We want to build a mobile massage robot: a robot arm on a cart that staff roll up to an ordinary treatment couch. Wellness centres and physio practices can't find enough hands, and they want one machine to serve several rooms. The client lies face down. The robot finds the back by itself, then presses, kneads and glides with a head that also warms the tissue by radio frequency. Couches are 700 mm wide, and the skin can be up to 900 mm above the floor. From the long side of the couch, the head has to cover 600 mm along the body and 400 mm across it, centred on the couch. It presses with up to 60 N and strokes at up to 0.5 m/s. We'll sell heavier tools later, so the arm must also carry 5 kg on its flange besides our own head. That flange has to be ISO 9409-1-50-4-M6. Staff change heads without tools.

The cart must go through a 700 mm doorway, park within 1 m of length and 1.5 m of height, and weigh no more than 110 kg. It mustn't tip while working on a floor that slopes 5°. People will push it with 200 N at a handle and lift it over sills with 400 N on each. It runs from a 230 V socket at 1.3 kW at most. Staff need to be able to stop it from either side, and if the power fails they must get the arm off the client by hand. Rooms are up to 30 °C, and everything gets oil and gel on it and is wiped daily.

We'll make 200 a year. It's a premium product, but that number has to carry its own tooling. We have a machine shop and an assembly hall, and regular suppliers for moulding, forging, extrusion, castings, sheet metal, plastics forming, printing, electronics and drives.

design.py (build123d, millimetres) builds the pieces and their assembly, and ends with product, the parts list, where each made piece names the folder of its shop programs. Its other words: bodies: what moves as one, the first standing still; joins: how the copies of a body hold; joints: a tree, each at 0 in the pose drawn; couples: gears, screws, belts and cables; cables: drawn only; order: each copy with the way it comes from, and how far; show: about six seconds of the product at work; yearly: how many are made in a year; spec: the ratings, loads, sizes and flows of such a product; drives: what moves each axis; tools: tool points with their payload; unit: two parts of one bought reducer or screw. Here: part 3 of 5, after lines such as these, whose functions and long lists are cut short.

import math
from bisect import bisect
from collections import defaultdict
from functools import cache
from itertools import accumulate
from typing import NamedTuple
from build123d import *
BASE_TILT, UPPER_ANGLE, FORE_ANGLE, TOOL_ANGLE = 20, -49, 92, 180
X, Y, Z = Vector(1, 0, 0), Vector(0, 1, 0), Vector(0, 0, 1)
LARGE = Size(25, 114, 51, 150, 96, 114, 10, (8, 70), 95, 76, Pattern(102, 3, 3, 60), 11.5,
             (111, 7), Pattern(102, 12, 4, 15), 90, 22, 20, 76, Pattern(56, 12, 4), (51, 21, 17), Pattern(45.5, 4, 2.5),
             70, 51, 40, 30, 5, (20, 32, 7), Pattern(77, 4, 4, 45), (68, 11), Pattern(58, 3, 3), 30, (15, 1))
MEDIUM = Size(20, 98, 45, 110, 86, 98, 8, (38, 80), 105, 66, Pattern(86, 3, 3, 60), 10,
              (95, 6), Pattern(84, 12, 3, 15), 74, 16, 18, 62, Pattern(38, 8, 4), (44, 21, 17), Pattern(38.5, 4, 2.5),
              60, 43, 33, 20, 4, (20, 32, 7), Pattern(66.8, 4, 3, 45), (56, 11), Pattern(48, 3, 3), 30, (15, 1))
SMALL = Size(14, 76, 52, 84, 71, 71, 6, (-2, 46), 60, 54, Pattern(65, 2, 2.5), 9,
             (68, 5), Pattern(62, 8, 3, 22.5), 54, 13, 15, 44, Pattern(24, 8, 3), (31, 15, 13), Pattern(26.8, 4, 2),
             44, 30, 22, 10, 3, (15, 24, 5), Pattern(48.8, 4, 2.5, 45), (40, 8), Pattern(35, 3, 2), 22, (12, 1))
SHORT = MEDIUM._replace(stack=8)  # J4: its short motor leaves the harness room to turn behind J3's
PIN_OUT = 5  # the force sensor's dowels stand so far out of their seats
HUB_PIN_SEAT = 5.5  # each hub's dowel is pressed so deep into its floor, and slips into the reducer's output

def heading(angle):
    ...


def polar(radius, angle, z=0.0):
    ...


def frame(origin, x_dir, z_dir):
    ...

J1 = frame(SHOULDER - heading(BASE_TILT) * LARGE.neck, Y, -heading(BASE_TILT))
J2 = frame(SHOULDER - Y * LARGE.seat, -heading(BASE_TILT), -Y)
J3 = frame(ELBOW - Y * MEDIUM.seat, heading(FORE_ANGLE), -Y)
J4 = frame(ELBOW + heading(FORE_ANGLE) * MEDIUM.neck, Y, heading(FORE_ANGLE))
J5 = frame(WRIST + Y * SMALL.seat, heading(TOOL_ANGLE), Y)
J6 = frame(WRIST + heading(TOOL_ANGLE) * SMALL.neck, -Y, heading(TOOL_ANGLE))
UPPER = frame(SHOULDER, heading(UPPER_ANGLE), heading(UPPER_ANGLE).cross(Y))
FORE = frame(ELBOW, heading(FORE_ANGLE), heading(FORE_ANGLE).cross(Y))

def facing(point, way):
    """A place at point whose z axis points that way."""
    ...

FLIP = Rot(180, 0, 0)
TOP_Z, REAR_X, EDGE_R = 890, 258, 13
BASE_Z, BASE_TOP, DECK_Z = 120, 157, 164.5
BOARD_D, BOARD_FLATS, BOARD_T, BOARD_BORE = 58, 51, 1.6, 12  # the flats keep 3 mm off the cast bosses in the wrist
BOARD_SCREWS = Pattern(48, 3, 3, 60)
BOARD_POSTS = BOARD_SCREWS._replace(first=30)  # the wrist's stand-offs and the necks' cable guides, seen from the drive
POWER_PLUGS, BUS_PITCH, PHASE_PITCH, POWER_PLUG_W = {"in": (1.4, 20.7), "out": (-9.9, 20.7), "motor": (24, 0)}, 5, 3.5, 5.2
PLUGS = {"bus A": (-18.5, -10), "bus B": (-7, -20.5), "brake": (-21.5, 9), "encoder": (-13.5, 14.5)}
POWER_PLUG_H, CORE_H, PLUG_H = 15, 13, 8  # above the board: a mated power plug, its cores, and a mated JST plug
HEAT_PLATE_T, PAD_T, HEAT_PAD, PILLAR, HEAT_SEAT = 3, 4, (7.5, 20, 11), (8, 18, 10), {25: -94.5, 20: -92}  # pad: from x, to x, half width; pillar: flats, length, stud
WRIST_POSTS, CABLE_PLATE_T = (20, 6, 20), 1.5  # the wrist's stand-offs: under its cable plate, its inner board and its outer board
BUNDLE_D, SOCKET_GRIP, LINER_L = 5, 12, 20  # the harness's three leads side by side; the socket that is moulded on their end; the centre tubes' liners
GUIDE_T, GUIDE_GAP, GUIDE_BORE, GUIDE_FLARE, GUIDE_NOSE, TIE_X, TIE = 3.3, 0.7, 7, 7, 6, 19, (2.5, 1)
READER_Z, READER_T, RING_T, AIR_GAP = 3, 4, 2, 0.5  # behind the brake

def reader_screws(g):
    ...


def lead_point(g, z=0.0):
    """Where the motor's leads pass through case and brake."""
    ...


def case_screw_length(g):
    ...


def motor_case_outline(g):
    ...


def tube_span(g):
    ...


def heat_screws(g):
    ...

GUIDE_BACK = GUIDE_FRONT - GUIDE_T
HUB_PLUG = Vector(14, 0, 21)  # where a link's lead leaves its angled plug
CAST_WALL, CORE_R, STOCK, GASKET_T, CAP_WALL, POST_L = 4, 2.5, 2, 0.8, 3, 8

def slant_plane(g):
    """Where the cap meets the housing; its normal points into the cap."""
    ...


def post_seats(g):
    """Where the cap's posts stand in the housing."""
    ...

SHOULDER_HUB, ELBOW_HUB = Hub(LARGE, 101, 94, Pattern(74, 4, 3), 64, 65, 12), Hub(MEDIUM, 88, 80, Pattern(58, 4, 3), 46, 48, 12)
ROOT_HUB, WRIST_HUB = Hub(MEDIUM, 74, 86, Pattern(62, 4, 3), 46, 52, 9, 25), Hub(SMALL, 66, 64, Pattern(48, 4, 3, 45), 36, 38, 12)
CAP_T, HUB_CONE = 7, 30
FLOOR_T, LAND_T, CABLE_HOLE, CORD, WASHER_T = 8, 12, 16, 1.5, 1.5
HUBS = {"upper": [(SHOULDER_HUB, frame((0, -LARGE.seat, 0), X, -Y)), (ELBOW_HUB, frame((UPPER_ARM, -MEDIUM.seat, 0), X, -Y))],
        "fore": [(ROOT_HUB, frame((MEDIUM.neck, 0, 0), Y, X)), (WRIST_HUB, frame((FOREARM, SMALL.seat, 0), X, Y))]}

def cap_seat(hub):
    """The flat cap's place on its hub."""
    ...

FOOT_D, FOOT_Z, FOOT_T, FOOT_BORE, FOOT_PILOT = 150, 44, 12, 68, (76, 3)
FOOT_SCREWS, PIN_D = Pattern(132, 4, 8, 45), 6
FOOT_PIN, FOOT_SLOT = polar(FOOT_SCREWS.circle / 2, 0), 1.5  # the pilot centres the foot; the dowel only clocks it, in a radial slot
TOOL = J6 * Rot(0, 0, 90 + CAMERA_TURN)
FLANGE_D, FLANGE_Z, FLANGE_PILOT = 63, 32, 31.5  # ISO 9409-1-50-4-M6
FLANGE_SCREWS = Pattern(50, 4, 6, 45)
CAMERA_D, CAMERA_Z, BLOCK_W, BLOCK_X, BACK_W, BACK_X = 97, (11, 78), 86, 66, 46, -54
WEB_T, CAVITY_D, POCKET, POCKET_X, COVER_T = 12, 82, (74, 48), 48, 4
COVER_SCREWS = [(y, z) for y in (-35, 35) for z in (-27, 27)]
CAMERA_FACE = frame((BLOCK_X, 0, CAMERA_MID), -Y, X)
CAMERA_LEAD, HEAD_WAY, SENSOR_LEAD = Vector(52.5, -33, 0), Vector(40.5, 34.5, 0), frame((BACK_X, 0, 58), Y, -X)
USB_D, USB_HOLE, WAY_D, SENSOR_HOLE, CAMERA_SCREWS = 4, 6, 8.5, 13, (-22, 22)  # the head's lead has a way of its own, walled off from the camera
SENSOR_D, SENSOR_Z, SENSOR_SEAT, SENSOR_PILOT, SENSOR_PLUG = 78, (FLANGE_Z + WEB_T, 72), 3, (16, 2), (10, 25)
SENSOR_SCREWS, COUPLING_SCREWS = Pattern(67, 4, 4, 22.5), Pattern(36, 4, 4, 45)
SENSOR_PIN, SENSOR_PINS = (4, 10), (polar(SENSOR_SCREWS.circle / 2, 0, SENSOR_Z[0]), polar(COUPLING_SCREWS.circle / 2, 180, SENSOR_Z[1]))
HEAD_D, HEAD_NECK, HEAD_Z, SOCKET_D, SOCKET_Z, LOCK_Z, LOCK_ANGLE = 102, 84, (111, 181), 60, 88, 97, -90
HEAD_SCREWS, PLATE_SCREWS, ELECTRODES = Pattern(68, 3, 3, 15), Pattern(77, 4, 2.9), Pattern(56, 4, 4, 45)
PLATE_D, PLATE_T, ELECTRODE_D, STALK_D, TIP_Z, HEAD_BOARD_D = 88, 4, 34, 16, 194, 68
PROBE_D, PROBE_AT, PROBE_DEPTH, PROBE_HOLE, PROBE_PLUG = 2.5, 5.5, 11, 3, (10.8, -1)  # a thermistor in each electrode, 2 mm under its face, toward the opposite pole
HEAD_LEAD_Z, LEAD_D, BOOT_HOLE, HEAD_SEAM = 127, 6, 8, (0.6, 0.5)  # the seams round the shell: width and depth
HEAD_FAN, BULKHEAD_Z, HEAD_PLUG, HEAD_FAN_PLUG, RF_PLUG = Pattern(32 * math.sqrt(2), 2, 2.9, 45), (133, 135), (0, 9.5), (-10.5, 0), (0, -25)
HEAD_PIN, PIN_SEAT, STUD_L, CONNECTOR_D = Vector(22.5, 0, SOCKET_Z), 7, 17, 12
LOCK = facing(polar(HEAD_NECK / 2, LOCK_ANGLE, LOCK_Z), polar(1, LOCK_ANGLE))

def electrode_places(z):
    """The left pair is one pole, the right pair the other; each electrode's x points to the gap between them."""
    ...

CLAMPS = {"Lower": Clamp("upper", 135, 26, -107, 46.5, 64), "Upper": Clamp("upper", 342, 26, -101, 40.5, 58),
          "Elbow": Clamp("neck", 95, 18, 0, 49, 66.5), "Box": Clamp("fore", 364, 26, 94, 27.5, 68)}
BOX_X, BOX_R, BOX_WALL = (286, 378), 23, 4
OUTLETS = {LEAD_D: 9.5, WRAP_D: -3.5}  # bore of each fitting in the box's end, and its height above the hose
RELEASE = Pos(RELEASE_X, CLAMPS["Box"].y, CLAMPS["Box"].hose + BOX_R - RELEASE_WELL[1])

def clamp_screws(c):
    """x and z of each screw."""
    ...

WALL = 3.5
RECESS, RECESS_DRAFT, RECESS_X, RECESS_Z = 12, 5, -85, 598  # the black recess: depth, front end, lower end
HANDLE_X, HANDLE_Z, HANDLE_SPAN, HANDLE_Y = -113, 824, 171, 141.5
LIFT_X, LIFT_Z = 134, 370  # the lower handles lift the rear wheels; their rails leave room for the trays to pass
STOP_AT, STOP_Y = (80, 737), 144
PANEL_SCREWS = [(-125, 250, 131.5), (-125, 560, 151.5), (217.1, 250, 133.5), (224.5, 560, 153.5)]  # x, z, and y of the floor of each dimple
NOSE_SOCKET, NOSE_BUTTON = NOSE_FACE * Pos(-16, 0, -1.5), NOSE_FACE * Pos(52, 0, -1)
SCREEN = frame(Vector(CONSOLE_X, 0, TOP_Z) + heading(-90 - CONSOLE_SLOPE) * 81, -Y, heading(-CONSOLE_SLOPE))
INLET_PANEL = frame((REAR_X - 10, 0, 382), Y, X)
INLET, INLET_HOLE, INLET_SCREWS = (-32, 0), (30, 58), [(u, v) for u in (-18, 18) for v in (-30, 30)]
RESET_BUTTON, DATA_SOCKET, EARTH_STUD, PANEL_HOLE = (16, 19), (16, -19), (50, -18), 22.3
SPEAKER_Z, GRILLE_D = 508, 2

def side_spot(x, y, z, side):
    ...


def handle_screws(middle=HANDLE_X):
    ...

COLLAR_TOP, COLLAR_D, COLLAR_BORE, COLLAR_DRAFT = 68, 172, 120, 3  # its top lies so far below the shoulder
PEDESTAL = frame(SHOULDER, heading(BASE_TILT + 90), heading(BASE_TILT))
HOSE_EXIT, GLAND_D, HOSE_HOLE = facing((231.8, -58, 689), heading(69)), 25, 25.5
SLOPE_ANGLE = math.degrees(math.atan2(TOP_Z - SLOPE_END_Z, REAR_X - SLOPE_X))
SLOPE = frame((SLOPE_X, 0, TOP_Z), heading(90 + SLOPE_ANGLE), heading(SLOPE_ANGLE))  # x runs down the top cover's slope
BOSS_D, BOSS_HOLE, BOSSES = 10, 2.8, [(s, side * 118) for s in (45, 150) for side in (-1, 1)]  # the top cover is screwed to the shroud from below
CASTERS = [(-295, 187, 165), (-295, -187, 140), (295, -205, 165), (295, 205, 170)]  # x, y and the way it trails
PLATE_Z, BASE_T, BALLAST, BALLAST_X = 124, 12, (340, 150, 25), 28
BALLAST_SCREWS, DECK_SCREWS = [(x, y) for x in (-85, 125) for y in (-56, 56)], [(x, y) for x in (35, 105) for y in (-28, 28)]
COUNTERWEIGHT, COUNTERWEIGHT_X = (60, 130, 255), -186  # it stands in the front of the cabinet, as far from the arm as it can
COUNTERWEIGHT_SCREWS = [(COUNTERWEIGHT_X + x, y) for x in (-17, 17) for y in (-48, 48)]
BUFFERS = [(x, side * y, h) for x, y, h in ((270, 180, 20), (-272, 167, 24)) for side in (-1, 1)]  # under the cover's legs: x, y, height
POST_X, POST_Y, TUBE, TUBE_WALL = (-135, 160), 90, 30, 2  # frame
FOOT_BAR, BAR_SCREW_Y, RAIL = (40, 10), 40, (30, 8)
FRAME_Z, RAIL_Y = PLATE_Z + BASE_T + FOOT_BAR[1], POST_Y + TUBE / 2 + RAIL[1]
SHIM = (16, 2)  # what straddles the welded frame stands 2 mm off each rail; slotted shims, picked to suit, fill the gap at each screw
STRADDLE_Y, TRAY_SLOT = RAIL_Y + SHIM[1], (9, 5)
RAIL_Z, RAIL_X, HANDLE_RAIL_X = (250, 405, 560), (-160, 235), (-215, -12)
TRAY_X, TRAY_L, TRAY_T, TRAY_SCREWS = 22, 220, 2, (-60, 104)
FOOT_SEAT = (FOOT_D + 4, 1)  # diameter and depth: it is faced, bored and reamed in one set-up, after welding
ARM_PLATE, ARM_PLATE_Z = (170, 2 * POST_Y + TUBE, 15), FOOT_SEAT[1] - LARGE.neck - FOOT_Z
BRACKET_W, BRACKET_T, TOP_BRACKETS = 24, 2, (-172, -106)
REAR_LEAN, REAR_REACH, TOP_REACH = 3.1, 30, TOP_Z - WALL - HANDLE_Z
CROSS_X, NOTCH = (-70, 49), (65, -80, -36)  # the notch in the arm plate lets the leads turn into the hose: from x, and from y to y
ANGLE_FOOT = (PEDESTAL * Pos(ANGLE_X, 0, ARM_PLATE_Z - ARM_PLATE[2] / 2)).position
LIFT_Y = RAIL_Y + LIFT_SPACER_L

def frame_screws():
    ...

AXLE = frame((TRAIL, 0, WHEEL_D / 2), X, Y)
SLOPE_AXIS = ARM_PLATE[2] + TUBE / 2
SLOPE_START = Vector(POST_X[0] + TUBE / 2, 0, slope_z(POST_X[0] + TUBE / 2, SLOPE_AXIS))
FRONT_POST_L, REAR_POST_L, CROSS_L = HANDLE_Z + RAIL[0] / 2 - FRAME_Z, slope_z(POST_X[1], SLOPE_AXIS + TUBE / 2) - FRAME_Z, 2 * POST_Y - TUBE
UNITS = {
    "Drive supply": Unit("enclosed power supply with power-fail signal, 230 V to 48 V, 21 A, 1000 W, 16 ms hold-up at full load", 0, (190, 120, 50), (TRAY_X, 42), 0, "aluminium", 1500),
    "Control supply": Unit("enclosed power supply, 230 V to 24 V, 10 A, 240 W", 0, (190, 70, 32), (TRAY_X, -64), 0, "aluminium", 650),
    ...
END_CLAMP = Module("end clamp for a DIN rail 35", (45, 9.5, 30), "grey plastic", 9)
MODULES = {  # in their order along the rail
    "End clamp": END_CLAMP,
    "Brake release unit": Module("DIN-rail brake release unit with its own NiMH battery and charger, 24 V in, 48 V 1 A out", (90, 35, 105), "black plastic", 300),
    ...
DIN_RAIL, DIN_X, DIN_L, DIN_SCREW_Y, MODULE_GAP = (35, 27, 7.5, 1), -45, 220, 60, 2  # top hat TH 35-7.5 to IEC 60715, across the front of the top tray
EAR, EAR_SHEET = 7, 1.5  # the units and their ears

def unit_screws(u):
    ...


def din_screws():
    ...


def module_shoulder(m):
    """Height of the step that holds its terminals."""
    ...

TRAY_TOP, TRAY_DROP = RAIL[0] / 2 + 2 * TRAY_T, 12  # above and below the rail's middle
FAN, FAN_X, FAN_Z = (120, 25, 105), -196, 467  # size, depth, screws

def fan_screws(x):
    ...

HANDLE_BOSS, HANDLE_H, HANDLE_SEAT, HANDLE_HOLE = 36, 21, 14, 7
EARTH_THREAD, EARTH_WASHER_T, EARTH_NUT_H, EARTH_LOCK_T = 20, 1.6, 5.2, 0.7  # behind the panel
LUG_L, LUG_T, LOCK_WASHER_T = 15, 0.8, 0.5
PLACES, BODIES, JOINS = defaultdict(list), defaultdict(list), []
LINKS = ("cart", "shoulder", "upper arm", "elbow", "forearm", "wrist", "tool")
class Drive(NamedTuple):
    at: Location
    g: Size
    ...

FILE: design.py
# The controller keeps the links off each other and off the cabinet, and the arm within the base's safety limits. J6's drive turns 360 degrees each way; with the outer leads on, it is held to 170.
DRIVES = {"J1": Drive(J1, LARGE, "shoulder", "cart", LARGE.mouth, heading(BASE_TILT), (-180, 180), 0),
          "J2": Drive(J2, LARGE, "shoulder", "upper arm", LARGE.barrel, Y, (-90, 90), UPPER_ANGLE - BASE_TILT),
          "J3": Drive(J3, MEDIUM, "elbow", "upper arm", MEDIUM.barrel, Y, (-160, 160), FORE_ANGLE - UPPER_ANGLE),
          "J4": Drive(J4, SHORT, "elbow", "forearm", MEDIUM.mouth, heading(FORE_ANGLE), (-180, 180), 0),
          "J5": Drive(J5, SMALL, "wrist", "forearm", SMALL.barrel, Y, (-100, 100), TOOL_ANGLE - FORE_ANGLE),
          "J6": Drive(J6, SMALL, "wrist", "tool", SMALL.mouth, heading(TOOL_ANGLE), (-170, 170), 0)}
OUTPUTS = {"J1": J1, "J2": UPPER * HUBS["upper"][0][1], "J3": UPPER * HUBS["upper"][1][1], "J4": FORE * HUBS["fore"][0][1], "J5": FORE * HUBS["fore"][1][1], "J6": TOOL}
HUB_PIECES = dict(zip(DRIVES, ("Foot-1", "Upper arm-1", "Upper arm-1", "Forearm-1", "Forearm-1", "Tool flange-1")))
CARTRIDGES, LOCKED = {}, ", thread lock"


def put(name, body, *places):
    """Notes copies of a piece, and gives their names."""
    first = len(PLACES[name]) + 1
    PLACES[name] += places
    names = [f"{name}-{first + k}" for k in range(len(places))]
    BODIES[body] += names
    return names


def join(first, others, how):
    JOINS.extend([first[0], other, how] for other in others)
    return others


def out(at):
    return Plane(at).z_dir


def step(copies, way, travel):
    return [{"put": copies, "from": list(way), "travel": travel}]


def begin(copies):
    return [{"put": copies}]


def group(name, steps, way, travel):
    return [{"group": name, "steps": steps}] + step(["@" + name], way, travel)


def spots(at, pattern, z, down=False):
    return [at * Pos(p) * (FLIP if down else Location()) for p in pattern.points(z)]


def fasten(name, body, places, travel):
    """Screws or stand-offs, each along its own z axis; those that point the same way go in at one step."""
    ways = defaultdict(list)
    for copy, at in zip(put(name, body, *places), places):
        ways[tuple(round(v, 6) for v in out(at))] += [copy]
    return [s for way, copies in ways.items() for s in step(copies, way, travel)]


def screw(d, length, body, places, kind="Screw"):
    return fasten(f"{kind} M{d:g}x{length}", body, places, length + 1)


def locked(d, length, body, places):
    """Cap screws of class 12.9 with a locking patch."""
    return fasten(f"Screw M{d:g}x{length}{LOCKED}", body, places, length + 1)


def press_pin(seat, pin, body, at, how="press"):
    """A short dowel, fixed in its seat at at."""
    return step(join(seat, put("Dowel {}x{}".format(*pin), body, at * Pos(0, 0, PIN_OUT - pin[1])), how), out(at), pin[1])


def hub_dowel(name):
    """It is pressed into the bare hub on the bench, with the anvil behind the hub's floor, so that no press bears on the reducer's output bearing."""
    _, g, _, moving = DRIVES[name][:4]
    at = OUTPUTS[name] * Pos(g.pin_at + Z * HUB_PIN_SEAT) * FLIP
    return step(join([HUB_PIECES[name]], put("Dowel {}x{}".format(*g.pin), moving, at), "press"), out(at), g.reach)


def motor_name(g):
    return f"{g.gear} short" if g is SHORT else g.gear


def fit_drive(name):
    """Builds one cartridge aside, and bolts it into its housing. On the bench its length of harness is drawn through the centre tube from the output side, and then gets the plugs of its rear end."""
    at, g, fixed, moving, band = DRIVES[name][:5]
    n, m, rotor, front, rear = g.gear, motor_name(g), f"{name} rotor", out(at), -out(at)
    behind = at * Pos(0, 0, g.brake_z)
    reducer = put(f"Reducer housing {n}", fixed, at) + put(f"Reducer output {n}", moving, OUTPUTS[name]) + put(f"Reducer input {n}", rotor, at)
    shaft, case = put(f"Rotor shaft {m}", rotor, at), put(f"Motor case {m}", fixed, at)
    tube = join(reducer[1:], put(f"Centre tube {m}", moving, at), "glue")
    magnets = join(shaft, put(f"Rotor {m}", rotor, at), "glue")
    stator = join(case, put(f"Stator {m}", fixed, at), "glue")
    race = at * Pos(0, 0, g.case_z + 1)
    bearing = join(case, put(f"Bearing {g.bearing[0]} outer ring", fixed, race), "glue") + join(shaft, put(f"Bearing {g.bearing[0]} inner ring", rotor, race), "press")
    brake = put(f"Brake {g.brake[0]}", fixed, behind) + join(shaft, put(f"Brake hub {g.brake[0]}", rotor, behind), "glue")
    sleeve = join(case, put(f"Lead sleeve {g.lead[1]:g}", fixed, at * Pos(lead_point(g, g.bearing_z - 6))), "glue")
    hub_screws = locked(g.hub_screws.screw, 6 if g is SMALL else 8, rotor, spots(at, g.hub_screws, -g.depth - g.hub_t, True))
    steps = begin(reducer)
    if g.rotor > g.bearing[1]:  # the bearing is pressed on the bare shaft, with the anvil under its flange; the rotor passes over it
        steps += step(tube, front, 130) + group(f"{name} rotor shaft", begin(shaft) + step(bearing, rear, 30), rear, 90) + hub_screws + step(magnets, rear, 70)
    else:  # the wrist's bearing follows its rotor: an expanding mandrel in the shaft's bore takes the press, so the centre tube goes in after it
        steps += step(shaft, rear, 90) + hub_screws + step(magnets, rear, 70) + step(bearing, rear, 30) + step(tube, front, 130)
    steps += group(f"{name} motor case", begin(case) + step(sleeve, front, 50) + step(stator + put(f"Windings {m}", fixed, at), front, 50), rear, 80)
    steps += locked(g.case_screws.screw, case_screw_length(g), fixed, spots(at, g.case_screws, g.case_z, True))
    steps += step(brake, rear, 25) + locked(g.brake_screws.screw, 12 if g is SMALL else 16, fixed, spots(behind, g.brake_screws, 0, True))
    encoder = join(shaft, put(f"Motor encoder ring {g.encoder}", rotor, behind), "glue") + put(f"Encoder reader {g.encoder}", fixed, behind)
    encoder += put(f"Encoder bearing {g.tube[0]} outer ring", fixed, behind) + join(tube, put(f"Encoder bearing {g.tube[0]} inner ring", moving, behind), "press")
    steps += step(encoder + join(tube, put(f"Output encoder ring {g.encoder}", moving, behind), "press"), rear, 15)
    steps += locked(2, 12, fixed, spots(behind, reader_screws(g), -READER_Z - READER_T, True))
    if name in ("J1", "J4"):
        guide = put("Cable guide", fixed, behind)
        steps += step(guide, rear, 15) + locked(3, 16, fixed, spots(behind, BOARD_POSTS, GUIDE_BACK + 3, True))
        steps += [{"put": join(guide, put("Cable tie", fixed, behind), "tie"), "in_place": "tied"}]
    elif name != "J6":
        steps += step(join(tube, put(f"Tube liner {g.tube[0]}", moving, at * Pos(0, 0, tube_span(g)[0])), "press"), rear, LINER_L + 2)
    CARTRIDGES[name] = {"by": stator + magnets, "between": [reducer[2], reducer[LINKS.index(moving) > LINKS.index(fixed)]]}
    steps = group(f"{name} cartridge", steps, front, 100)
    steps += locked(g.flange_screws.screw, 16 if g is LARGE else 12, fixed, spots(at, g.flange_screws, g.flange[1]))
    return steps + step(join(reducer, put(f"Seam band {band}", fixed, at), "glue"), front, 25) + step(join(reducer, put(f"Seam seal {n}", fixed, at), "glue"), front, 12)


def board_z(g, deck):
    """Underside of the inner or outer board behind a barrel's drive."""
    if g is SMALL:
        return g.case_z - sum(WRIST_POSTS[:2]) - CABLE_PLATE_T - deck * (WRIST_POSTS[2] + BOARD_T)
    return HEAT_SEAT[g.gear] - HEAT_PLATE_T - PAD_T - deck * (HEAT_PLATE_T + PILLAR[1])


def board_place(name, deck):
    """In shoulder and elbow the bridge lies toward the neck, where the casting reaches furthest back."""
    at, g = DRIVES[name][:2]
    return at * Pos(0, 0, board_z(g, deck)) * FLIP * Rot(0, 0, 270 * (g is SMALL))


def grip_harness(plate, thickness, body, at):
    return step(join(plate, put(f"Harness grommet {thickness}", body, at), "press"), out(at), 5)


def fit_cooled_board(barrel, deck):
    g, body = DRIVES[barrel][1:3]
    board = board_place(barrel, deck)
    face, rear = board * Pos(0, 0, -PAD_T), out(board)
    plate, ears = put(f"Heat plate {g.gear}", body, face * Pos(0, 0, -HEAT_PLATE_T)), [face * Pos(p.X, p.Y) for p in heat_screws(g)]
    steps = step(plate, rear, 60) + (locked(4, 10, body, ears) if deck else fasten("Plate pillar", body, ears, 45))
    steps += grip_harness(plate, HEAT_PLATE_T, body, face) + step(join(plate, put("Gap pad", body, face), "glue"), rear, 45)
    steps += step(put("Board spacer", body, *spots(face, BOARD_SCREWS, 0)), rear, 45) + step(put("Drive board", body, board), rear, 60)
    return steps + locked(3, 10, body, spots(board, BOARD_SCREWS, BOARD_T))


def fit_wrist_boards(barrel):
    body, (under, between, over), boards = DRIVES[barrel].fixed, WRIST_POSTS, [board_place(barrel, deck) for deck in (0, 1)]
    face, rear = boards[0] * Pos(0, 0, -between), out(boards[0])
    plate = put("Cable plate", body, face * Pos(0, 0, -CABLE_PLATE_T))
    steps = screw(3, under, body, spots(face, BOARD_SCREWS, -CABLE_PLATE_T - under), "Stand-off") + step(plate, rear, 60)
    steps += screw(3, between, body, spots(face, BOARD_SCREWS, 0), "Stand-off") + grip_harness(plate, CABLE_PLATE_T, body, face) + step(put("Drive board", body, boards[0]), rear, 60)
    steps += screw(3, over, body, spots(boards[0], BOARD_SCREWS, BOARD_T), "Stand-off") + step(put("Drive board", body, boards[1]), rear, 60)
    return steps + locked(3, 6, body, spots(boards[1], BOARD_SCREWS, BOARD_T))


def fit_housing(barrel, neck):
    """It is wired on the bench: every lead is plugged to the inner board while that lies open, and only then does the outer one go on."""
    at, g, body = DRIVES[barrel][:3]
    steps = begin(put(f"{body.capitalize()} housing", body, at)) + fit_drive(barrel) + fit_drive(neck)
    return steps + (fit_wrist_boards(barrel) if g is SMALL else fit_cooled_board(barrel, 0) + fit_cooled_board(barrel, 1))


def fit_joint_cap(barrel):
    at, g, body = DRIVES[barrel][:3]
    steps = step(put(f"{body.capitalize()} gasket", body, at * Location(slant_plane(g))), -out(at), 110) + step(put(f"{body.capitalize()} cap", body, at), -out(at), 110)
    return steps + screw(g.cap_screws.screw, 14, body, [at * Pos(p) * Pos(0, 0, -POST_L) * FLIP for p in post_seats(g)], "Black screw")


def by_way_of(steps, *moves):
    """The same steps, with a longer way in."""
    return [{"put": s["put"], "path": [list(move) for move in moves]} for s in steps]


def hub_floor(name):
    """The floor of the hub on a drive's output; x is the way that the link's lead leaves."""
    return OUTPUTS[name] * Pos(0, 0, DRIVES[name].g.reach + FLOOR_T) * Rot(0, 0, 180 * (name in ("J3", "J5")))


def bolt_output(name):
    """The socket on the drive's harness comes through the hub's floor; a slit grommet then holds it there, and the link's lead is plugged to it."""
    _, g, _, moving = DRIVES[name][:4]
    floor, steps = OUTPUTS[name] * Pos(0, 0, g.reach + FLOOR_T), []
    if name in ("J2", "J3", "J4"):
        steps += fasten(f"Washer ring {g.gear}", moving, [floor], 5)
    steps += locked(g.output_screws.screw, 16, moving, spots(floor, g.output_screws, WASHER_T * len(steps)))
    if name != "J6":
        grommet = join([HUB_PIECES[name]], put("Hub grommet", moving, floor), "press")
        steps += step(grommet, out(floor), 10) + step(join(grommet, put("Hub connector", moving, hub_floor(name)), "press"), out(floor), 10)
    return by_way_of(steps, out(J1) * 230, -Y * 250) if name == "J1" else by_way_of(steps, out(floor) * 110)


def fit_link_cap(name, hub, joint):
    seat, body = OUTPUTS[joint] * cap_seat(hub), DRIVES[joint].moving
    steps = step(put(f"O-ring {hub.o_ring}", body, seat * Pos(0, 0, 0.55)), out(seat), 5) + step(put(name, body, seat), out(seat), 10)
    return steps + screw(3, 10, body, spots(seat, hub.screws, CAP_T - 3.5), "Black screw")


def clamp_place(c):
    return {"upper": (UPPER, "upper arm", "Upper arm-1"), "neck": (FORE, "elbow", "Elbow housing-1"), "fore": (FORE, "forearm", "Forearm-1")}[c.link]


def outlet_place(d):
    return FORE * facing((BOX_X[1], CLAMPS["Box"].y, CLAMPS["Box"].hose + OUTLETS[d]), X)


def fit_clamp(name):
    c, steps = CLAMPS[name], []
    at, body, link = clamp_place(c)
    for half, way in (("front", -Y), ("back", Y)):
        steps += step(join([link], put(f"{name} clamp {half}", body, at), "clamp"), way, 55)
        if name == "Box" and half == "front":
            for d in OUTLETS:
                steps += step(put(f"Lead fitting {d}", body, outlet_place(d)), Y, 15)
            steps += step(put("Release button", body, at * RELEASE), Y, 15)
    return steps + fasten("Tapping screw 2.9x16", body, [at * facing((x, c.y - 7, z), -Y) for x, z in clamp_screws(c)], 17)


SLEEVE_L = 6
HEAD_BOARD_Z = HEAD_Z[1] - PLATE_T - SLEEVE_L - BOARD_T


def fit_tool():
    """The dowels of flange, camera housing and coupling are pressed in on the bench, so that no press bears on the reducer or the force sensor."""
    down, body = out(TOOL), "tool"
    flange = put("Tool flange", body, TOOL)
    pin = join(flange, put("Dowel 6x16", body, TOOL * Pos(FLANGE_SCREWS.circle / 2, 0, FLANGE_Z - PIN_SEAT)), "press")
    steps = group("flange", begin(flange) + step(pin, down, 8) + hub_dowel("J6"), down, 12) + bolt_output("J6")
    housing, side = put("Camera housing", body, TOOL), TOOL * SENSOR_LEAD
    steps += group("camera housing", begin(housing) + by_way_of(press_pin(housing, SENSOR_PIN, body, TOOL * Pos(SENSOR_PINS[0])), down * 45), down, 35)
    steps += locked(6, 16, body, spots(TOOL, FLANGE_SCREWS, SENSOR_Z[0] - 6.5))
    steps += step(join(housing, put("USB grommet", body, TOOL * Pos(CAMERA_LEAD + Z * CAMERA_Z[0]) * FLIP), "press"), -down, 10)
    steps += step(join(housing, put("Sensor grommet", body, side), "press"), out(side), 10)
    steps += fasten("Lead boot", body, [TOOL * Pos(HEAD_WAY + Z * CAMERA_Z[0]) * FLIP], 10) + fasten("Head connector", body, [TOOL * Pos(HEAD_WAY + Z * CAMERA_Z[1])], 14)
    steps += step(put("Force sensor", body, TOOL), down, 40) + locked(4, 25, body, spots(TOOL, SENSOR_SCREWS, SENSOR_Z[1] - 10))
    steps += step(join(["Sensor grommet-1"], put("Sensor plug", body, side), "press"), out(side), 30)
    steps += press_pin(["Force sensor-1"], SENSOR_PIN, body, TOOL * Pos(SENSOR_PINS[1]), "glue")  # with retaining compound: a press would overload the sensor
    coupling = put("Coupling", body, TOOL)
    pin = join(coupling, put("Dowel 6x16", body, TOOL * Pos(HEAD_PIN - Z * PIN_SEAT)), "press")
    steps += group("coupling", begin(coupling) + step(pin, down, 32), down, 10) + locked(4, 16, body, spots(TOOL, COUPLING_SCREWS, SOCKET_Z - 6))
    face = TOOL * CAMERA_FACE
    steps += step(put("Depth camera", body, face), out(face), 25) + locked(3, 8, body, [face * Pos(u, 0, POCKET_X - BLOCK_X + 3) for u in CAMERA_SCREWS])
    steps += step(put("Camera cover", body, face), out(face), 8) + screw(3, 10, body, [face * Pos(u, v, COVER_T) for u, v in COVER_SCREWS], "Button screw")
    plate = TOOL * Pos(0, 0, HEAD_Z[1] - PLATE_T)
    clear = put("Light plate", body, plate)
    seats = [plate * at for at in electrode_places(PLATE_T)]
    electrodes = join(clear, put("Electrode", body, *seats), "glue")  # bedded in silicone, against oil and gel
    rims = [join([e], put("Electrode rim", body, at), "glue")[0] for e, at in zip(electrodes, seats)]
    probes = [join([e], put("Thermistor", body, at * Pos(PROBE_AT, 0, 0)), "glue")[0] for e, at in zip(electrodes, seats)]
    front = begin(clear) + step(join(clear, put("Infrared window", body, plate * Pos(0, 0, PLATE_T)), "glue"), down, 5)
    front += step(electrodes, down, 18) + step(rims, down, 8) + step(probes, -down, 18) + step(put("Spacer sleeve", body, *spots(plate, ELECTRODES, -SLEEVE_L)), -down, 14)
    front += step(put("Head board", body, TOOL * Pos(0, 0, HEAD_BOARD_Z)), -down, 8)
    front += fasten("Spring washer M4", body, spots(TOOL, ELECTRODES, HEAD_BOARD_Z, True), 6) + fasten("Nut M4", body, spots(TOOL, ELECTRODES, HEAD_BOARD_Z - 1, True), 6)
    head = begin(put("Head plug", body, TOOL)) + step(put("Head shell", body, TOOL), down, 22) + by_way_of(locked(3, 8, body, spots(TOOL, HEAD_SCREWS, HEAD_Z[0] + 9)), down * 75)
    boot = TOOL * facing((HEAD_NECK / 2, 0, HEAD_LEAD_Z), X)
    head += step(join(["Head shell-1"], put("Head boot", body, boot), "snap"), out(boot), 9)
    head += step(put("Head fan", body, TOOL * Pos(0, 0, BULKHEAD_Z[1])), down, 48) + by_way_of(fasten("Tapping screw 2.9x16", body, spots(TOOL, HEAD_FAN, BULKHEAD_Z[1] + 10), 17), down * 55)
    head += step(put("Plate gasket", body, plate * Pos(0, 0, -GASKET_T)), down, 8)
    head += group("electrode plate", front, down, 18) + fasten("Tapping screw 2.9x13", body, spots(plate, PLATE_SCREWS, PLATE_T), 14)
    return steps + group("treatment head", head, down, 25) + fasten("Lock screw", body, [TOOL * LOCK], 15)


def fit_arm():
    """The housings come wired. Each link's lead is laid in it and plugged at both hubs, through their openings; the caps go on last."""
    steps = group("shoulder", fit_housing("J2", "J1"), heading(BASE_TILT), 150) + bolt_output("J1")
    for turn in (0, 180):
        at = PEDESTAL * Pos(0, 0, -COLLAR_TOP) * Rot(0, 0, turn)
        steps += step(join(["Shroud-1"], put("Collar seal", "cart", at), "glue"), Plane(at).x_dir, 52)
    steps += group("upper arm", begin(put("Upper arm", "upper arm", UPPER)) + hub_dowel("J2") + hub_dowel("J3"), -Y, 15) + bolt_output("J2") + fit_clamp("Lower") + fit_clamp("Upper")
    steps += group("elbow", fit_housing("J3", "J4") + fit_clamp("Elbow"), Y, 15) + bolt_output("J3")
    steps += group("forearm", begin(put("Forearm", "forearm", FORE)) + hub_dowel("J4") + hub_dowel("J5"), out(J4), 15) + bolt_output("J4") + fit_clamp("Box")
    steps += group("wrist", fit_housing("J5", "J6"), -Y, 15) + bolt_output("J5")
    steps += fit_link_cap("Shoulder hub cap", SHOULDER_HUB, "J2") + fit_link_cap("Elbow hub cap", ELBOW_HUB, "J3")
    steps += fit_link_cap("Forearm root cap", ROOT_HUB, "J4") + fit_link_cap("Wrist hub cap", WRIST_HUB, "J5")
    return steps + fit_joint_cap("J2") + fit_joint_cap("J3") + fit_joint_cap("J5") + fit_tool()


def caster_frame(x, y, way):
    return Pos(x, y, 0) * Rot(0, 0, way)


def fit_base():
    top = PLATE_Z + BASE_T
    steps = begin(put("Base plate", "cart", Pos(0, 0, PLATE_Z))) + step(put("Ballast", "cart", Pos(BALLAST_X, 0, PLATE_Z)), -Z, 5)
    steps += locked(8, 25, "cart", [Pos(x, y, top) for x, y in BALLAST_SCREWS])
    for k, caster in enumerate(CASTERS, 1):
        at = caster_frame(*caster)
        wheels = [at * AXLE, at * AXLE * FLIP]
        steps += step(put("Caster stem", "cart", at) + put("Caster body", f"caster {k}", at) + put("Caster pedal", f"caster {k}", at)
                      + put("Caster wheels", f"wheels {k}", wheels[0]) + put("Caster disc", f"wheels {k}", *wheels), -Z, 18)
    steps += screw(4, 25, "cart", [Pos(x, y, top) for x, y in DECK_SCREWS], "Stand-off")
    for x, y, height in BUFFERS:
        steps += step(join(["Base plate-1"], put(f"Buffer {height}", "cart", Pos(x, y, top)), "glue"), Z, 5)
    return steps + step(put("Base cover", "cart", Location()), Z, 50) + screw(4, 10, "cart", [Pos(x, y, DECK_Z) for x, y in DECK_SCREWS], "Button screw")


def shims(spots, sides=(-1, 1)):
    """Between rail and flange, at each x and z."""
    return step(put("Shim", "cart", *[frame((x, side * RAIL_Y, z), Z, Y * side) for side in sides for x, z in spots]), -Z, 2 * SHIM[0])


def rail_place(side, z):
    return Pos(0, RAIL_Y - RAIL[1] if side > 0 else -RAIL_Y, z)


def earth_place(side, level):
    """Each earth wire has a lug and a screw of its own, on the inner face of a rail, where the coat is masked."""
    return frame((PANEL_SCREWS[3][0], side * (RAIL_Y - RAIL[1] - LOCK_WASHER_T), RAIL_Z[level]), X, -Y * side)


def fit_frame():
    """One weldment."""
    bars = put("Foot bar", "cart", *[Pos(x, 0, PLATE_Z + BASE_T) for x in POST_X])
    steps, posts, slopes, along = begin(bars), [], [], heading(BASE_TILT + 90)
    for side in (-1, 1):
        front = join(bars[:1], put("Front post", "cart", Pos(POST_X[0], side * POST_Y, FRAME_Z)), "weld")
        rear = join(bars[1:], put("Rear post", "cart", Pos(POST_X[1], side * POST_Y, FRAME_Z)), "weld")
        slope = join(rear, join(front, put("Sloping tube", "cart", frame(SLOPE_START + Y * side * POST_Y, heading(BASE_TILT), along)), "weld"), "weld")
        rails = join(rear, join(front, put("Rail", "cart", *[rail_place(side, z) for z in RAIL_Z]), "weld"), "weld")
        rails += join(front, put("Handle rail", "cart", rail_place(side, HANDLE_Z)), "weld")
        rails += join(rear, join(front, put("Lift rail", "cart", rail_place(side, LIFT_Z)), "weld"), "weld")
        steps += step(front + rear, Z, 10) + step(slope, Z, 10) + step(rails, Y * side, 10)
        posts, slopes = posts + front, slopes + slope
    ties = put("Cross tube", "cart", frame((POST_X[0], -CROSS_L / 2, HANDLE_Z), -Z, Y))
    under = put("Cross tube", "cart", *[PEDESTAL * frame((x, -CROSS_L / 2, ARM_PLATE_Z - SLOPE_AXIS), -Z, Y) for x in CROSS_X])
    plate = put("Arm plate", "cart", PEDESTAL * Pos(0, 0, ARM_PLATE_Z - ARM_PLATE[2]))
    for post, slope in zip(posts, slopes):
        join([post], ties, "weld"), join([slope], under + plate, "weld")
    steps += step(ties, Z, 35) + step(under, heading(BASE_TILT), 35) + step(plate, heading(BASE_TILT), 10)
    for side in (-1, 1):
        steps += step(join(plate, put("Stop ring", "cart", side_spot(STOP_AT[0], ARM_PLATE[1] / 2, STOP_AT[1], side)), "weld"), Y * side, 10)
    steps = group("frame", steps, Z, 100)
    for side, post in zip((-1, 1), posts):
        lugs = [earth_place(side, level) for level in (0, 1)]
        steps += step(join([post], put("Tube plug", "cart", Pos(POST_X[0], side * POST_Y, FRAME_Z + FRONT_POST_L)), "press"), Z, 13)
        steps += fasten("Earth lock washer", "cart", [at * Pos(0, 0, -LOCK_WASHER_T) for at in lugs], 5) + fasten("Earth lug M4", "cart", lugs, 5)
        steps += screw(4, 8, "cart", [at * Pos(0, 0, LUG_T) for at in lugs])
    for x in POST_X:
        steps += by_way_of(locked(8, 20, "cart", [Pos(u, v, FRAME_Z) for u, v in frame_screws() if u == x]), Z * 120, X * 1.5 * x)
    steps += step(put("Counterweight", "cart", Pos(COUNTERWEIGHT_X, 0, PLATE_Z + BASE_T)), Z, 110)
    steps += locked(8, 25, "cart", [Pos(x, y, PLATE_Z) * FLIP for x, y in COUNTERWEIGHT_SCREWS])
    steps += step(join(plate, put("Dowel 6x20", "cart", PEDESTAL * Pos(0, FOOT_PIN.X, ARM_PLATE_Z - FOOT_SEAT[1] - 10)), "press"), heading(BASE_TILT), 12)
    return steps + group("foot", begin(put("Foot", "cart", J1)) + hub_dowel("J1"), heading(BASE_TILT), 12) + locked(8, 25, "cart", spots(J1, FOOT_SCREWS, FOOT_Z - FOOT_T, True))


def tray_face(level, under=False):
    return Pos(0, 0, RAIL_Z[level] + TRAY_TOP - TRAY_T * under)


def unit_place(u):
    return tray_face(u.tray, u.hung) * Pos(*u.at) * Rot(0, 0, u.turn) * Rot(180 * u.hung, 0, 0)


def module_place(name):
    widths = [m.size[1] + MODULE_GAP for m in MODULES.values()]
    k = list(MODULES).index(name)
    return tray_face(2) * Pos(DIN_X, sum(widths) / 2 - sum(widths[:k]) - widths[k] / 2, DIN_RAIL[2])


def screw_to_tray(name, at, level, points, foot, hung=False):
    """The nuts are clinched: a press squeezes the sheet into the groove and teeth of their shanks"""
    way, turn = -Z if hung else Z, Rot(180 * hung, 0, 0)
    nuts = put("Tray nut", "cart", *[tray_face(level, not hung) * Pos(p) * turn for p in points])
    steps = step(join([f"Tray-{level + 1}"], nuts, "crimp"), -way, 4) + step(put(name, "cart", at), way, 5)
    return steps + screw(4, 8, "cart", [tray_face(level, hung) * Pos(p + way * foot) * turn for p in points])


def fit_trays():
    steps = []
    for level, z in enumerate(RAIL_Z):
        tray = begin(put("Tray", "cart", Pos(0, 0, z)))
        for name, u in UNITS.items():
            if u.tray == level:
                tray += screw_to_tray(name, unit_place(u), level, unit_screws(u), EAR_SHEET, u.hung)
        if level == 2:
            tray += screw_to_tray("DIN rail", tray_face(level) * Pos(DIN_X, 0), level, din_screws(), DIN_RAIL[3])
        steps += [{"group": f"tray {level + 1}", "steps": tray}, {"put": [f"@tray {level + 1}"], "path": [[0, 0, TRAY_DROP + RAIL[0] / 2 + 1], [0, -260, 0]]}]
        steps += shims([(x, z) for x in TRAY_SCREWS]) + screw(4, 10, "cart", [side_spot(x, STRADDLE_Y + TRAY_T, z, side) for side in (-1, 1) for x in TRAY_SCREWS], "Button screw")
    for name, m in MODULES.items():
        module = join(["DIN rail-1"], put(name.removesuffix(" 2"), "cart", module_place(name)), "clamp" if m is END_CLAMP else "snap")
        steps += step(module, -Y, 260) if m is END_CLAMP else by_way_of(begin(module), Z * 6, -Y * 260)
    return steps


def panel_fitting(name, at):
    """A fitting from outside, and its nut from inside."""
    return step(put(name, "cart", at), out(at), 32) + fasten("Panel nut M22", "cart", [at * Pos(0, 0, -WALL) * FLIP], 30)


def top_bracket(x):
    return put("Top bracket", "cart", Pos(x, 0, HANDLE_Z))


def bracket_screws(x):
    return shims([(x, HANDLE_Z)]) + screw(4, 10, "cart", [side_spot(x, STRADDLE_Y + BRACKET_T, HANDLE_Z, side) for side in (-1, 1)], "Button screw")

def fit_top():
    cover, shroud, under = put("Top cover", "cart", Location()), put("Shroud", "cart", PEDESTAL), -out(SLOPE)
    angles = [frame(ANGLE_FOOT + Y * side * ARM_PLATE[1] / 2, heading(90 + SLOPE_ANGLE) * side, -under) for side in (-1, 1)]
    black = begin(shroud) + step(join(shroud, put("Shroud angle", "cart", *angles), "glue"), under, 10)
    black += fasten("Hose gland", "cart", [HOSE_EXIT], 12) + fasten("Gland nut", "cart", [HOSE_EXIT * Pos(0, 0, -WALL - 0.9) * FLIP], 8)
    steps = begin(cover) + step(join(cover, put("Cover boss", "cart", *[SLOPE * Pos(*p, -WALL - RECESS) for p in BOSSES]), "glue"), under, 15) + group("pedestal", black, -Z, 130)
    steps += fasten("Tapping screw 3.5x13", "cart", [SLOPE * Pos(*p, -RECESS - 2 * WALL) * FLIP for p in BOSSES], 14) + step(join(cover, top_bracket(TOP_BRACKETS[1]), "glue"), -Z, 20)
    steps = group("top", steps, Z, 220) + bracket_screws(TOP_BRACKETS[1])
    return steps + screw(4, 10, "cart", [at * facing((0, BRACKET_T, 0), Y) for at in angles], "Button screw")


SPEAKER = facing((REAR_X - WALL, 0, SPEAKER_Z), X)
# One nut holds the stud in the shell. The lug is clamped between it and a second, so its contact pressure passes through metal only
STUD_NUT = INLET_PANEL * Pos(*EARTH_STUD, -WALL - EARTH_WASHER_T) * FLIP
STUD_LUG = STUD_NUT * Pos(0, 0, EARTH_NUT_H) * Rot(0, 0, 90)


def fit_rear():
    shell, inlet = put("Rear shell", "cart", Location()), INLET_PANEL * Pos(*INLET)
    steps = begin(shell) + step(join(shell, put("Rear bracket", "cart", *[Pos(x, 0, z) * Rot(0, 90 + lean, 0) for (x, z, _), lean in zip(PANEL_SCREWS[2:], (REAR_LEAN, 0))]), "glue"), -X, 40)
    steps += step(join(shell, put("Speaker", "cart", SPEAKER), "glue"), -X, 30) + step(put("Mains inlet", "cart", inlet) + put("Mains rocker", "cart", inlet), X, 35)
    steps += screw(3, 10, "cart", [inlet * Pos(u, v, 3) for u, v in INLET_SCREWS], "Black screw") + fasten("Nut M3", "cart", [inlet * Pos(u, v, -WALL) * FLIP for u, v in INLET_SCREWS], 30)
    steps += step(join(["Mains inlet-1"], put("Inlet hood", "cart", inlet), "press"), -X, 25)
    steps += panel_fitting("Reset button", INLET_PANEL * Pos(*RESET_BUTTON)) + panel_fitting("Network socket", INLET_PANEL * Pos(*DATA_SOCKET))
    stud = INLET_PANEL * Pos(*EARTH_STUD)
    steps += step(put("Earth stud", "cart", stud), X, EARTH_THREAD + 2)
    for name, at in (("Washer M6", stud * Pos(0, 0, -WALL) * FLIP), ("Nut M6", STUD_NUT), ("Earth lug M6", STUD_LUG),
                     ("Stud lock washer", STUD_LUG * Pos(0, 0, LUG_T)), ("Nut M6", STUD_LUG * Pos(0, 0, LUG_T + EARTH_LOCK_T))):
        steps += fasten(name, "cart", [at], EARTH_THREAD)
    return group("rear", steps, X, 60)


def fit_front():
    shell = put("Front shell", "cart", Location())
    steps = begin(shell) + step(join(shell, put("Fan duct", "cart", Location()), "glue"), X, 60) + step(put("Cabinet fan", "cart", facing((FAN_X, 0, FAN_Z), X)), X, 30)
    steps += fasten("Tapping screw 3.5x32", "cart", fan_screws(FAN_X + FAN[1]), 33) + step(join(shell, top_bracket(TOP_BRACKETS[0]), "glue"), X, 50)
    steps += step(join(shell, put("Touch screen", "cart", SCREEN), "glue"), out(SCREEN), 15)  # on adhesive foam tape
    steps += panel_fitting("USB socket", NOSE_SOCKET) + panel_fitting("Power button", NOSE_BUTTON)
    steps = group("front", steps, -X, 130) + bracket_screws(TOP_BRACKETS[0])
    for side in (-1, 1):
        steps += by_way_of(shims([(PANEL_SCREWS[0][0], RAIL_Z[1])], [side]), -Z * 2 * SHIM[0], Y * side * 100)
    return steps + screw(4, 12, "cart", [side_spot(PANEL_SCREWS[0][0], STRADDLE_Y + 4, RAIL_Z[1], side) for side in (-1, 1)], "Button screw")


def stop_place(side):
    return side_spot(STOP_AT[0], STOP_Y, STOP_AT[1], side)


def fit_side(side, hand):
    steps = shims([(x, z) for x, z, _ in PANEL_SCREWS[2:]], [side])
    for x, z, y in PANEL_SCREWS:
        foot = STRADDLE_Y + BRACKET_T if x > 0 else RAIL_Y
        steps += screw(4, round(y - WALL - foot), "cart", [side_spot(x, foot, z, side)], "Stand-off")
    panel = put(f"{hand} side panel", "cart", Location())
    inner = begin(panel) + step(join(panel, put(f"{hand} seam strip", "cart", Location()), "glue"), Y * side, 60) + panel_fitting("Stop button", stop_place(side))
    inner += step(join(panel, put("Handle spacer", "cart", *[side_spot(x, RAIL_Y, HANDLE_Z, side) for x in handle_screws()]), "glue"), -Y * side, 8)
    inner += step(join(panel, put("Handle sign", "cart", side_spot(HANDLE_X, HANDLE_Y, HANDLE_Z, side)), "glue"), Y * side, 8)
    steps += group(f"{hand.lower()} side", inner, Y * side, 70) + screw(4, 10, "cart", [side_spot(x, y, z, side) for x, z, y in PANEL_SCREWS], "White screw")
    steps += step(put("Handle", "cart", Pos(HANDLE_X, side * HANDLE_Y, HANDLE_Z) * Rot(0, 0, 90 - side * 90)), Y * side, 15)
    steps += screw(6, 50, "cart", [side_spot(x, HANDLE_Y + HANDLE_SEAT, HANDLE_Z, side) for x in handle_screws()])
    steps += step(put("Lift spacer", "cart", *[side_spot(x, RAIL_Y, LIFT_Z, side) for x in handle_screws(LIFT_X)]), Y * side, 70)
    steps += step(put("Handle", "cart", Pos(LIFT_X, side * LIFT_Y, LIFT_Z) * Rot(0, 0, 90 - side * 90)), Y * side, 15)
    return steps + screw(6, 80, "cart", [side_spot(x, LIFT_Y + HANDLE_SEAT, LIFT_Z, side) for x in handle_screws(LIFT_X)])


ORDER = fit_base() + fit_frame() + fit_top() + fit_arm() + fit_trays() + fit_rear() + fit_front() + fit_side(-1, "Left") + fit_side(1, "Right")


# Cables
def via(body, at, *points):
    """Points in the coordinates of at, each (x, y, z) or (x, y, z, way)."""
    turn = Location((0, 0, 0), at.orientation)
    return [(body, (at * Pos(*tuple(p)[:3])).position, (turn * Pos(p[3])).position if len(tuple(p)) > 3 else None) for p in points]


def back(points):
    return [(body, p, way and -way) for body, p, way in points[::-1]]


def cable(d, finish, points):
    """Where no way is given, the cable runs from the point before toward the point after."""
    through = []
    for k, (body, p, way) in enumerate(points):
        before, after = points[max(k - 1, 0)][1], points[min(k + 1, len(points) - 1)][1]
        way = way or sum((v.normalized() for v in (p - before, after - p) if v.length), Vector())
        through.append([body, list(p), list(way.normalized())])
    return {"d": d, "finish": finish, "through": through}


def side_by_side(points, count, pitch):
    """The ways of so many cables that lie round one middle line."""
    ways, r, u = [[] for _ in range(count)], pitch / 2 / math.sin(math.pi / count), Vector(1, 2, 3)
    for body, p, way in cable(0, None, points)["through"]:
        way = Vector(way)
        u = (u - way * u.dot(way)).normalized()
        for k, line in enumerate(ways):
            line.append((body, Vector(p) + (u * math.cos(2 * math.pi * k / count) + way.cross(u) * math.sin(2 * math.pi * k / count)) * r, way))
    return ways


def wires(d, colours, points):
    lines = side_by_side(points, len(colours), d) if len(colours) > 1 else [points]
    return [cable(d, f"{colour} rubber", line) for colour, line in zip(colours, lines)]


def on_board(name, deck, *points):
    """Points on one of the boards behind a barrel's drive; heights count from its underside."""
    return via(DRIVES[name].fixed, board_place(name, deck), *points)


def plug(name, deck, which):
    return on_board(name, deck, (*PLUGS[which], BOARD_T + PLUG_H, -Z))


def power_plug(name, deck, which, pin, side):
    """A core as it enters a power plug, from the board's rim (side 1) or from its middle (-1); pin counts from the plug's middle."""
    (x, y), r = POWER_PLUGS[which], side * POWER_PLUG_W / 2
    return on_board(name, deck, (x + r, y + pin * PHASE_PITCH, BOARD_T + CORE_H, -X * side) if which == "motor" else (x + pin * BUS_PITCH, y + r, BOARD_T + CORE_H, -Y * side))


def round_edge(name, deck, angle, *heights):
    """Up past a board's edge."""
    return on_board(name, deck, *[(*polar(BOARD_D / 2 + 2.5, angle, h), Z) for h in heights])


def motor_cores(name):
    at, g, body = DRIVES[name][:3]
    p = lead_point(g)
    return side_by_side(via(body, at, (p.X, p.Y, g.bearing_z + 1, -Z), (p.X, p.Y, g.brake_z + 2, -Z)), 3, g.lead[0])


def light_lead(name, which):
    """Where the brake's or the encoder's lead leaves its drive."""
    at, g, body = DRIVES[name][:3]
    if which == "brake":
        return via(body, at, (*polar(g.brake[0] / 2 - 2, 297, g.brake_z), -Z))
    return via(body, at, (*polar(g.encoder / 2 + 3.5, 320, g.brake_z - READER_Z - READER_T), polar(1, 300, -0.6)))


def lane(g):
    """Radius of the way between a barrel's wall and its drive."""
    return (max(motor_case_outline(g)[0][0][0], BOARD_D / 2) + g.barrel / 2 - CAST_WALL) / 2


LIGHT_LEADS = {"brake": (1.1, ("red", "black"), 163, -48), "encoder": (2, ("grey",), 142, -36)}  # cores; where they round the board, and where a neck's pass the barrel's drive


def under_plate(barrel, *points):
    """Points round a barrel's drive: radius, angle, and height before the seat of its heat plate."""
    at, g, body = DRIVES[barrel][:3]
    return via(body, at, *[polar(r, angle, HEAT_SEAT[g.gear] + z) for r, angle, z in points])


def motor_way(barrel, deck, k):
    """From a drive's brake to the rim of the inner board."""
    at, g, body = DRIVES[barrel][:3]
    if g is SMALL:
        return via(body, at, polar(lane(g), 40 + 4 * k, -g.seat - 6), polar(lane(g), 72 + 6 * k, board_z(g, 0) - 4)) if deck else round_edge(barrel, 0, 6.5 - 6.5 * k, 0)
    if deck:
        return via(body, at, polar(lane(g), 27 + 3.2 * k, -g.seat - 14)) + under_plate(barrel, (lane(g) - 2, 5 + 4 * k, 9), (36, 5.5 * k - 5.5, -12))
    r, z = g.barrel / 2 - 27, g.brake_z - HEAT_SEAT[g.gear] - 8
    return under_plate(barrel, (r + 2.3 * k, 68, z), (r + 2.3 * k, 32, min(z, 9)), (r / 2 + 16.5, 7 * k - 3, -3))


def light_way(barrel, deck, passes):
    at, g, body = DRIVES[barrel][:3]
    if g is SMALL:
        return via(body, at, polar(lane(g), passes + 14, -g.seat - 24)) * deck
    return under_plate(barrel, (lane(g), passes, 20), (36, passes - 62, 13)) if deck else under_plate(barrel, (29, passes + 305, 3))


def drive_leads(barrel, neck):
    """The barrel's drive is served by the inner board, the neck's by the outer."""
    cables = []
    for deck, name in enumerate((barrel, neck)):
        d = DRIVES[name].g.lead[0]
        for k, (core, colour) in enumerate(zip(motor_cores(name), ("white", "yellow", "orange"))):
            rim = on_board(barrel, deck, (POWER_PLUGS["motor"][0] + POWER_PLUG_W / 2 + 3.2 * d, (1 - k) * PHASE_PITCH, BOARD_T + CORE_H - 3.2 * d, Z))
            cables.append(cable(d, f"{colour} rubber", core + motor_way(barrel, deck, k) + rim + power_plug(barrel, deck, "motor", 1 - k, 1)))
        for which, (d, colours, edge, passes) in LIGHT_LEADS.items():
            cables += wires(d, colours, light_lead(name, which) + light_way(barrel, deck, passes) + round_edge(barrel, deck, edge, 1, BOARD_T + PLUG_H) + plug(barrel, deck, which))
    return cables


HARNESS = {"plus": (2.2, "red"), "minus": (2.2, "black"), "bus": (2.3, "blue")}


def bundle(way, start=lambda core: [], end=lambda core: []):
    """The harness along one way; each of its three leads has ends of its own."""
    lines = side_by_side(way, len(HARNESS), HARNESS["bus"][0])
    return [cable(d, f"{colour} rubber", start(core) + line + end(core)) for (core, (d, colour)), line in zip(HARNESS.items(), lines)]


def bus_pin(which, core):
    """The plus pins of both sockets lie toward each other."""
    return 0.5 if (which == "in") != (core == "plus") else -0.5


def from_bore(name, deck, which, core):
    """Out of a board's bore to its plug."""
    if core == "bus":
        return on_board(name, deck, (-8, -4, 15.5, (-6, -3, 2))) + plug(name, deck, "bus A")
    return power_plug(name, deck, which, bus_pin(which, core), -1)


def from_rim(name, deck, which, core, way=Z):
    """Past a board's rim to its plug."""
    x, y = POWER_PLUGS[which]
    return on_board(name, deck, (x + bus_pin(which, core) * BUS_PITCH, y + POWER_PLUG_W / 2 + 7.5, BOARD_T + CORE_H - 7.5 * way.Z, way)) + power_plug(name, deck, which, bus_pin(which, core), 1)


def through_tube(name):
    """From the socket in the hub's floor to the rear of the drive. The harness twists along this stretch only."""
    at, g, fixed, moving = DRIVES[name][:4]
    return via(moving, at, (0, 0, g.reach, -Z)) + via(fixed, at, (0, 0, tube_span(g)[0] + 3, -Z))


def barrel_harness(name, deck, which):
    return bundle(through_tube(name) + on_board(name, deck, (0, 0, BOARD_T + 3, Z)), end=lambda core: from_bore(name, deck, which, core))


def neck_harness(barrel, neck, which):
    """Over the guide's trumpet and under its tie; then the cores go one way round the barrel's brake and the signal lead the other, to the inner board."""
    at, g, body = DRIVES[neck][:3]
    z, r = g.brake_z + GUIDE_BACK - BUNDLE_D / 2, lane(DRIVES[barrel].g)
    way = through_tube(neck) + via(body, at, (GUIDE_BORE / 2 + GUIDE_FLARE, 0, z, X), (TIE_X + 2, 0, z, X))

    def end(core):
        if core == "bus":
            return under_plate(barrel, (r - 2, 24, 17), (r - 5, 62, 17), (34, 100, 8)) + round_edge(barrel, 0, 252, 1, BOARD_T + PLUG_H) + plug(barrel, 0, "bus B")
        lane_r = r - 2 - 2.4 * (core == "plus")
        return under_plate(barrel, (lane_r, -24, 16), (lane_r - 3, -60, 15)) + from_rim(barrel, 0, which, core)

    return bundle(way, end=end)


def board_links(name, inner, outer):
    """From a socket of the inner board to one of the outer: round the rim, or in the narrow wrist through the bore."""
    if DRIVES[name].g is SMALL:
        ways = [back(from_bore(name, 0, inner, core)) + on_board(name, 1, (u, 2, BOARD_T + 1, Z)) + from_bore(name, 1, outer, core) for core, u in (("plus", 1.2), ("minus", -1.2))]
        ways.append(back(plug(name, 0, "bus B")) + on_board(name, 1, (-2, -2, 0, Z)) + from_bore(name, 1, outer, "bus"))
    else:
        ways = [back(from_rim(name, 0, inner, core, -Z)) + from_rim(name, 1, outer, core)[1:] for core in ("plus", "minus")]
        ways.append(back(plug(name, 0, "bus A")) + round_edge(name, 1, 226, 1, BOARD_T + PLUG_H) + plug(name, 1, "bus B"))
    return [cable(d, f"{colour} rubber", way) for (d, colour), way in zip(HARNESS.values(), ways)]


def hub_plug(name):
    return via(DRIVES[name].moving, hub_floor(name), (*HUB_PLUG, X))


def port(name, k):
    """The first stretch from a unit's or a module's terminal; k counts across it from -4 to 4."""
    if name in MODULES:
        m = MODULES[name]
        x, y, z = m.size[0] / 2, k * (m.size[1] - 7) / 8, module_shoulder(m) - 8
        return via("cart", module_place(name), (x, y, z, X), (x + 6, y, z, X))
    u = UNITS[name]
    return via("cart", unit_place(u), (u.size[0] / 2 - 7, k * (u.size[1] - 13) / 8, u.size[2] - 10, Z))


def terminal(name, k):
    """From a terminal out to the cable way behind the trays."""
    start, over = port(name, k), RAIL_Z[2] + TRAY_TOP + UNITS["Computer"].size[2]
    p = start[-1][1]
    if name in MODULES:
        return start + via("cart", Location(), (70, p.Y * 0.6, over + 24 + k, X), (135, p.Y * 0.6, over + 16 + k, X))
    if UNITS[name].hung:
        return start + via("cart", Location(), (p.X + 30, p.Y, p.Z - 30, X), (135, p.Y, p.Z - 30, X))
    if UNITS[name].turn:
        return start + via("cart", Location(), (p.X + 4, p.Y - 22, over + 12, -Y), (max(p.X + 22, 135), 36 + 3 * k, over + 10, X))
    return start + via("cart", Location(), (p.X + 20, p.Y * 0.7, p.Z + 22, X))


def run(d, finish, start, end, x=165):
    """Up or down the cable way, from one end to the other."""
    a, b = start[-1][1], end[-1][1]
    middle = via("cart", Location(), *[(x, (a.Y + (b.Y - a.Y) * t) * 0.8, min(a.Z + (b.Z - a.Z) * t, 635)) for t in ((0.2, 0.8) if abs(a.Z - b.Z) > 60 else (0.5,))])
    return cable(d, finish, start + middle + back(end))


def behind(at, depth, u=0.0, v=0.0):
    """From the terminals at the back of a fitting."""
    return via("cart", at, (u, v, -depth, -Z), (u, v, -depth - 14, -Z))


def link(d, finish, a, i, b, j):
    """From one unit to another: in a short bow between two modules on the rail, or else by the cable way."""
    if a in MODULES and b in MODULES:
        start, end = port(a, i), port(b, j)
        return cable(d, finish, start + via("cart", Location(), (start[-1][1] + end[-1][1]) / 2 + X * (20 + i) + Z * 4) + back(end))
    return run(d, finish, terminal(a, i), terminal(b, j), 160 + 3 * (i + j) % 20)


def forward(y, k):
    """The way from the console over the modules to a terminal of the computer."""
    x = port("Computer", k)[0][1].X
    return via("cart", Location(), (-170, y, 760), (-100, y, 735, X), (5, y, 722), (38, y + 20, 672), (x, 66, 645)) + back(port("Computer", k))


def cart_cables():
    inlet = INLET_PANEL * Pos(*INLET)
    earth = lambda at: via("cart", at, (-LUG_L, 0, LUG_T + 2, -X), (-LUG_L - 8, 0, 12))
    cables = [run(2.5, colour, behind(inlet, 32, u, 1.5), terminal("Drive supply", k), 185) for colour, u, k in (("brown rubber", -2.5, -4), ("blue rubber", 2.5, -3))]
    cables += [run(2.5, colour, terminal("Drive supply", k), terminal("Control supply", k + 6), 150) for colour, k in (("brown rubber", -4), ("blue rubber", -3))]
    cables += [run(2.5, "#7ab800 rubber", start, earth(earth_place(side, level)), 180)
               for start, side, level in ((behind(inlet, 32, 0, -2.8), -1, 1), (earth(STUD_LUG), 1, 1), (terminal("Drive supply", -2), 1, 0), (terminal("Control supply", 1), -1, 0))]
    drives = [(7, "red", "Drive supply", 1, "Contactor", -4), (7, "red", "Contactor", 4, "Contactor 2", -4), (7, "red", "Contactor 2", 4, "Arm controller", -3), (5, "red", "Arm controller", -2, "Braking shunt", 0)]
    brakes = [(3, "orange", "Drive supply", 2, "Contactor", -2), (3, "orange", "Contactor", 2, "Contactor 2", -2), (3, "orange", "Contactor 2", 2, "Arm controller", 0), (3, "orange", "Brake release unit", 3, "Arm controller", 4)]
    control = [(5, "black", "Control supply", -3, "Fuse block", -4), (4, "black", "Fuse block", -2.5, "Arm controller", -4), (4, "black", "Fuse block", -1, "Computer", -4),
               (4, "black", "Fuse block", 1, "Safety relay", -2.7), (4, "black", "Safety relay", 2.7, "Head generator", -3), (3, "black", "Fuse block", 2.5, "Safety relay", -4), (3, "black", "Fuse block", 0, "Brake release unit", -3)]
    signals = [(3, "yellow", "Safety relay", 4, "Contactor", 0), (3, "yellow", "Safety relay", 4, "Contactor 2", 0), (4, "yellow", "Safety relay", 0, "Arm controller", 2),
               (3, "grey", "Drive supply", 3.5, "Arm controller", 3), (3, "yellow", "Contactor 2", -1, "Brake release unit", -1),
               (5, "blue", "Computer", 0, "Arm controller", 1), (4, "grey", "Computer", -3, "Head generator", 0)]
    cables += [link(d, f"{colour} rubber", *ends) for d, colour, *ends in drives + brakes + control + signals]
    cables.append(run(5, "blue rubber", behind(INLET_PANEL * Pos(*DATA_SOCKET), 24), terminal("Computer", 3), 185))
    cables.append(run(3, "yellow rubber", behind(INLET_PANEL * Pos(*RESET_BUTTON), 24), terminal("Safety relay", -1), 185))
    cables.append(run(3, "black rubber", behind(SPEAKER, 22), terminal("Computer", 4), 185))
    for side in (-1, 1):
        way = via("cart", Location(), (STOP_AT[0] - 14, side * 84, 754), (32, side * 52, 738), (30, side * 20 - 20, 690))
        cables.append(cable(3, "yellow rubber", behind(stop_place(side), 28, 0, -5 * side) + way + back(port("Safety relay", 1.5 * side))))
    fittings = (behind(SCREEN, 12), behind(NOSE_SOCKET, 24), behind(NOSE_BUTTON, 26))
    cables += [cable(d, "black rubber", start + forward(y, k)) for start, d, y, k in zip(fittings, (6, 4, 3), (0, 12, -12), (-1, 1, -2))]
    fan = via("cart", Location(), (FAN_X + FAN[1], -45, FAN_Z + 55, X), (-100, -30, FAN_Z + 50, X), (130, -30, FAN_Z + 50, X))
    return cables + [run(3, "black rubber", fan, terminal("Fuse block", 4))]
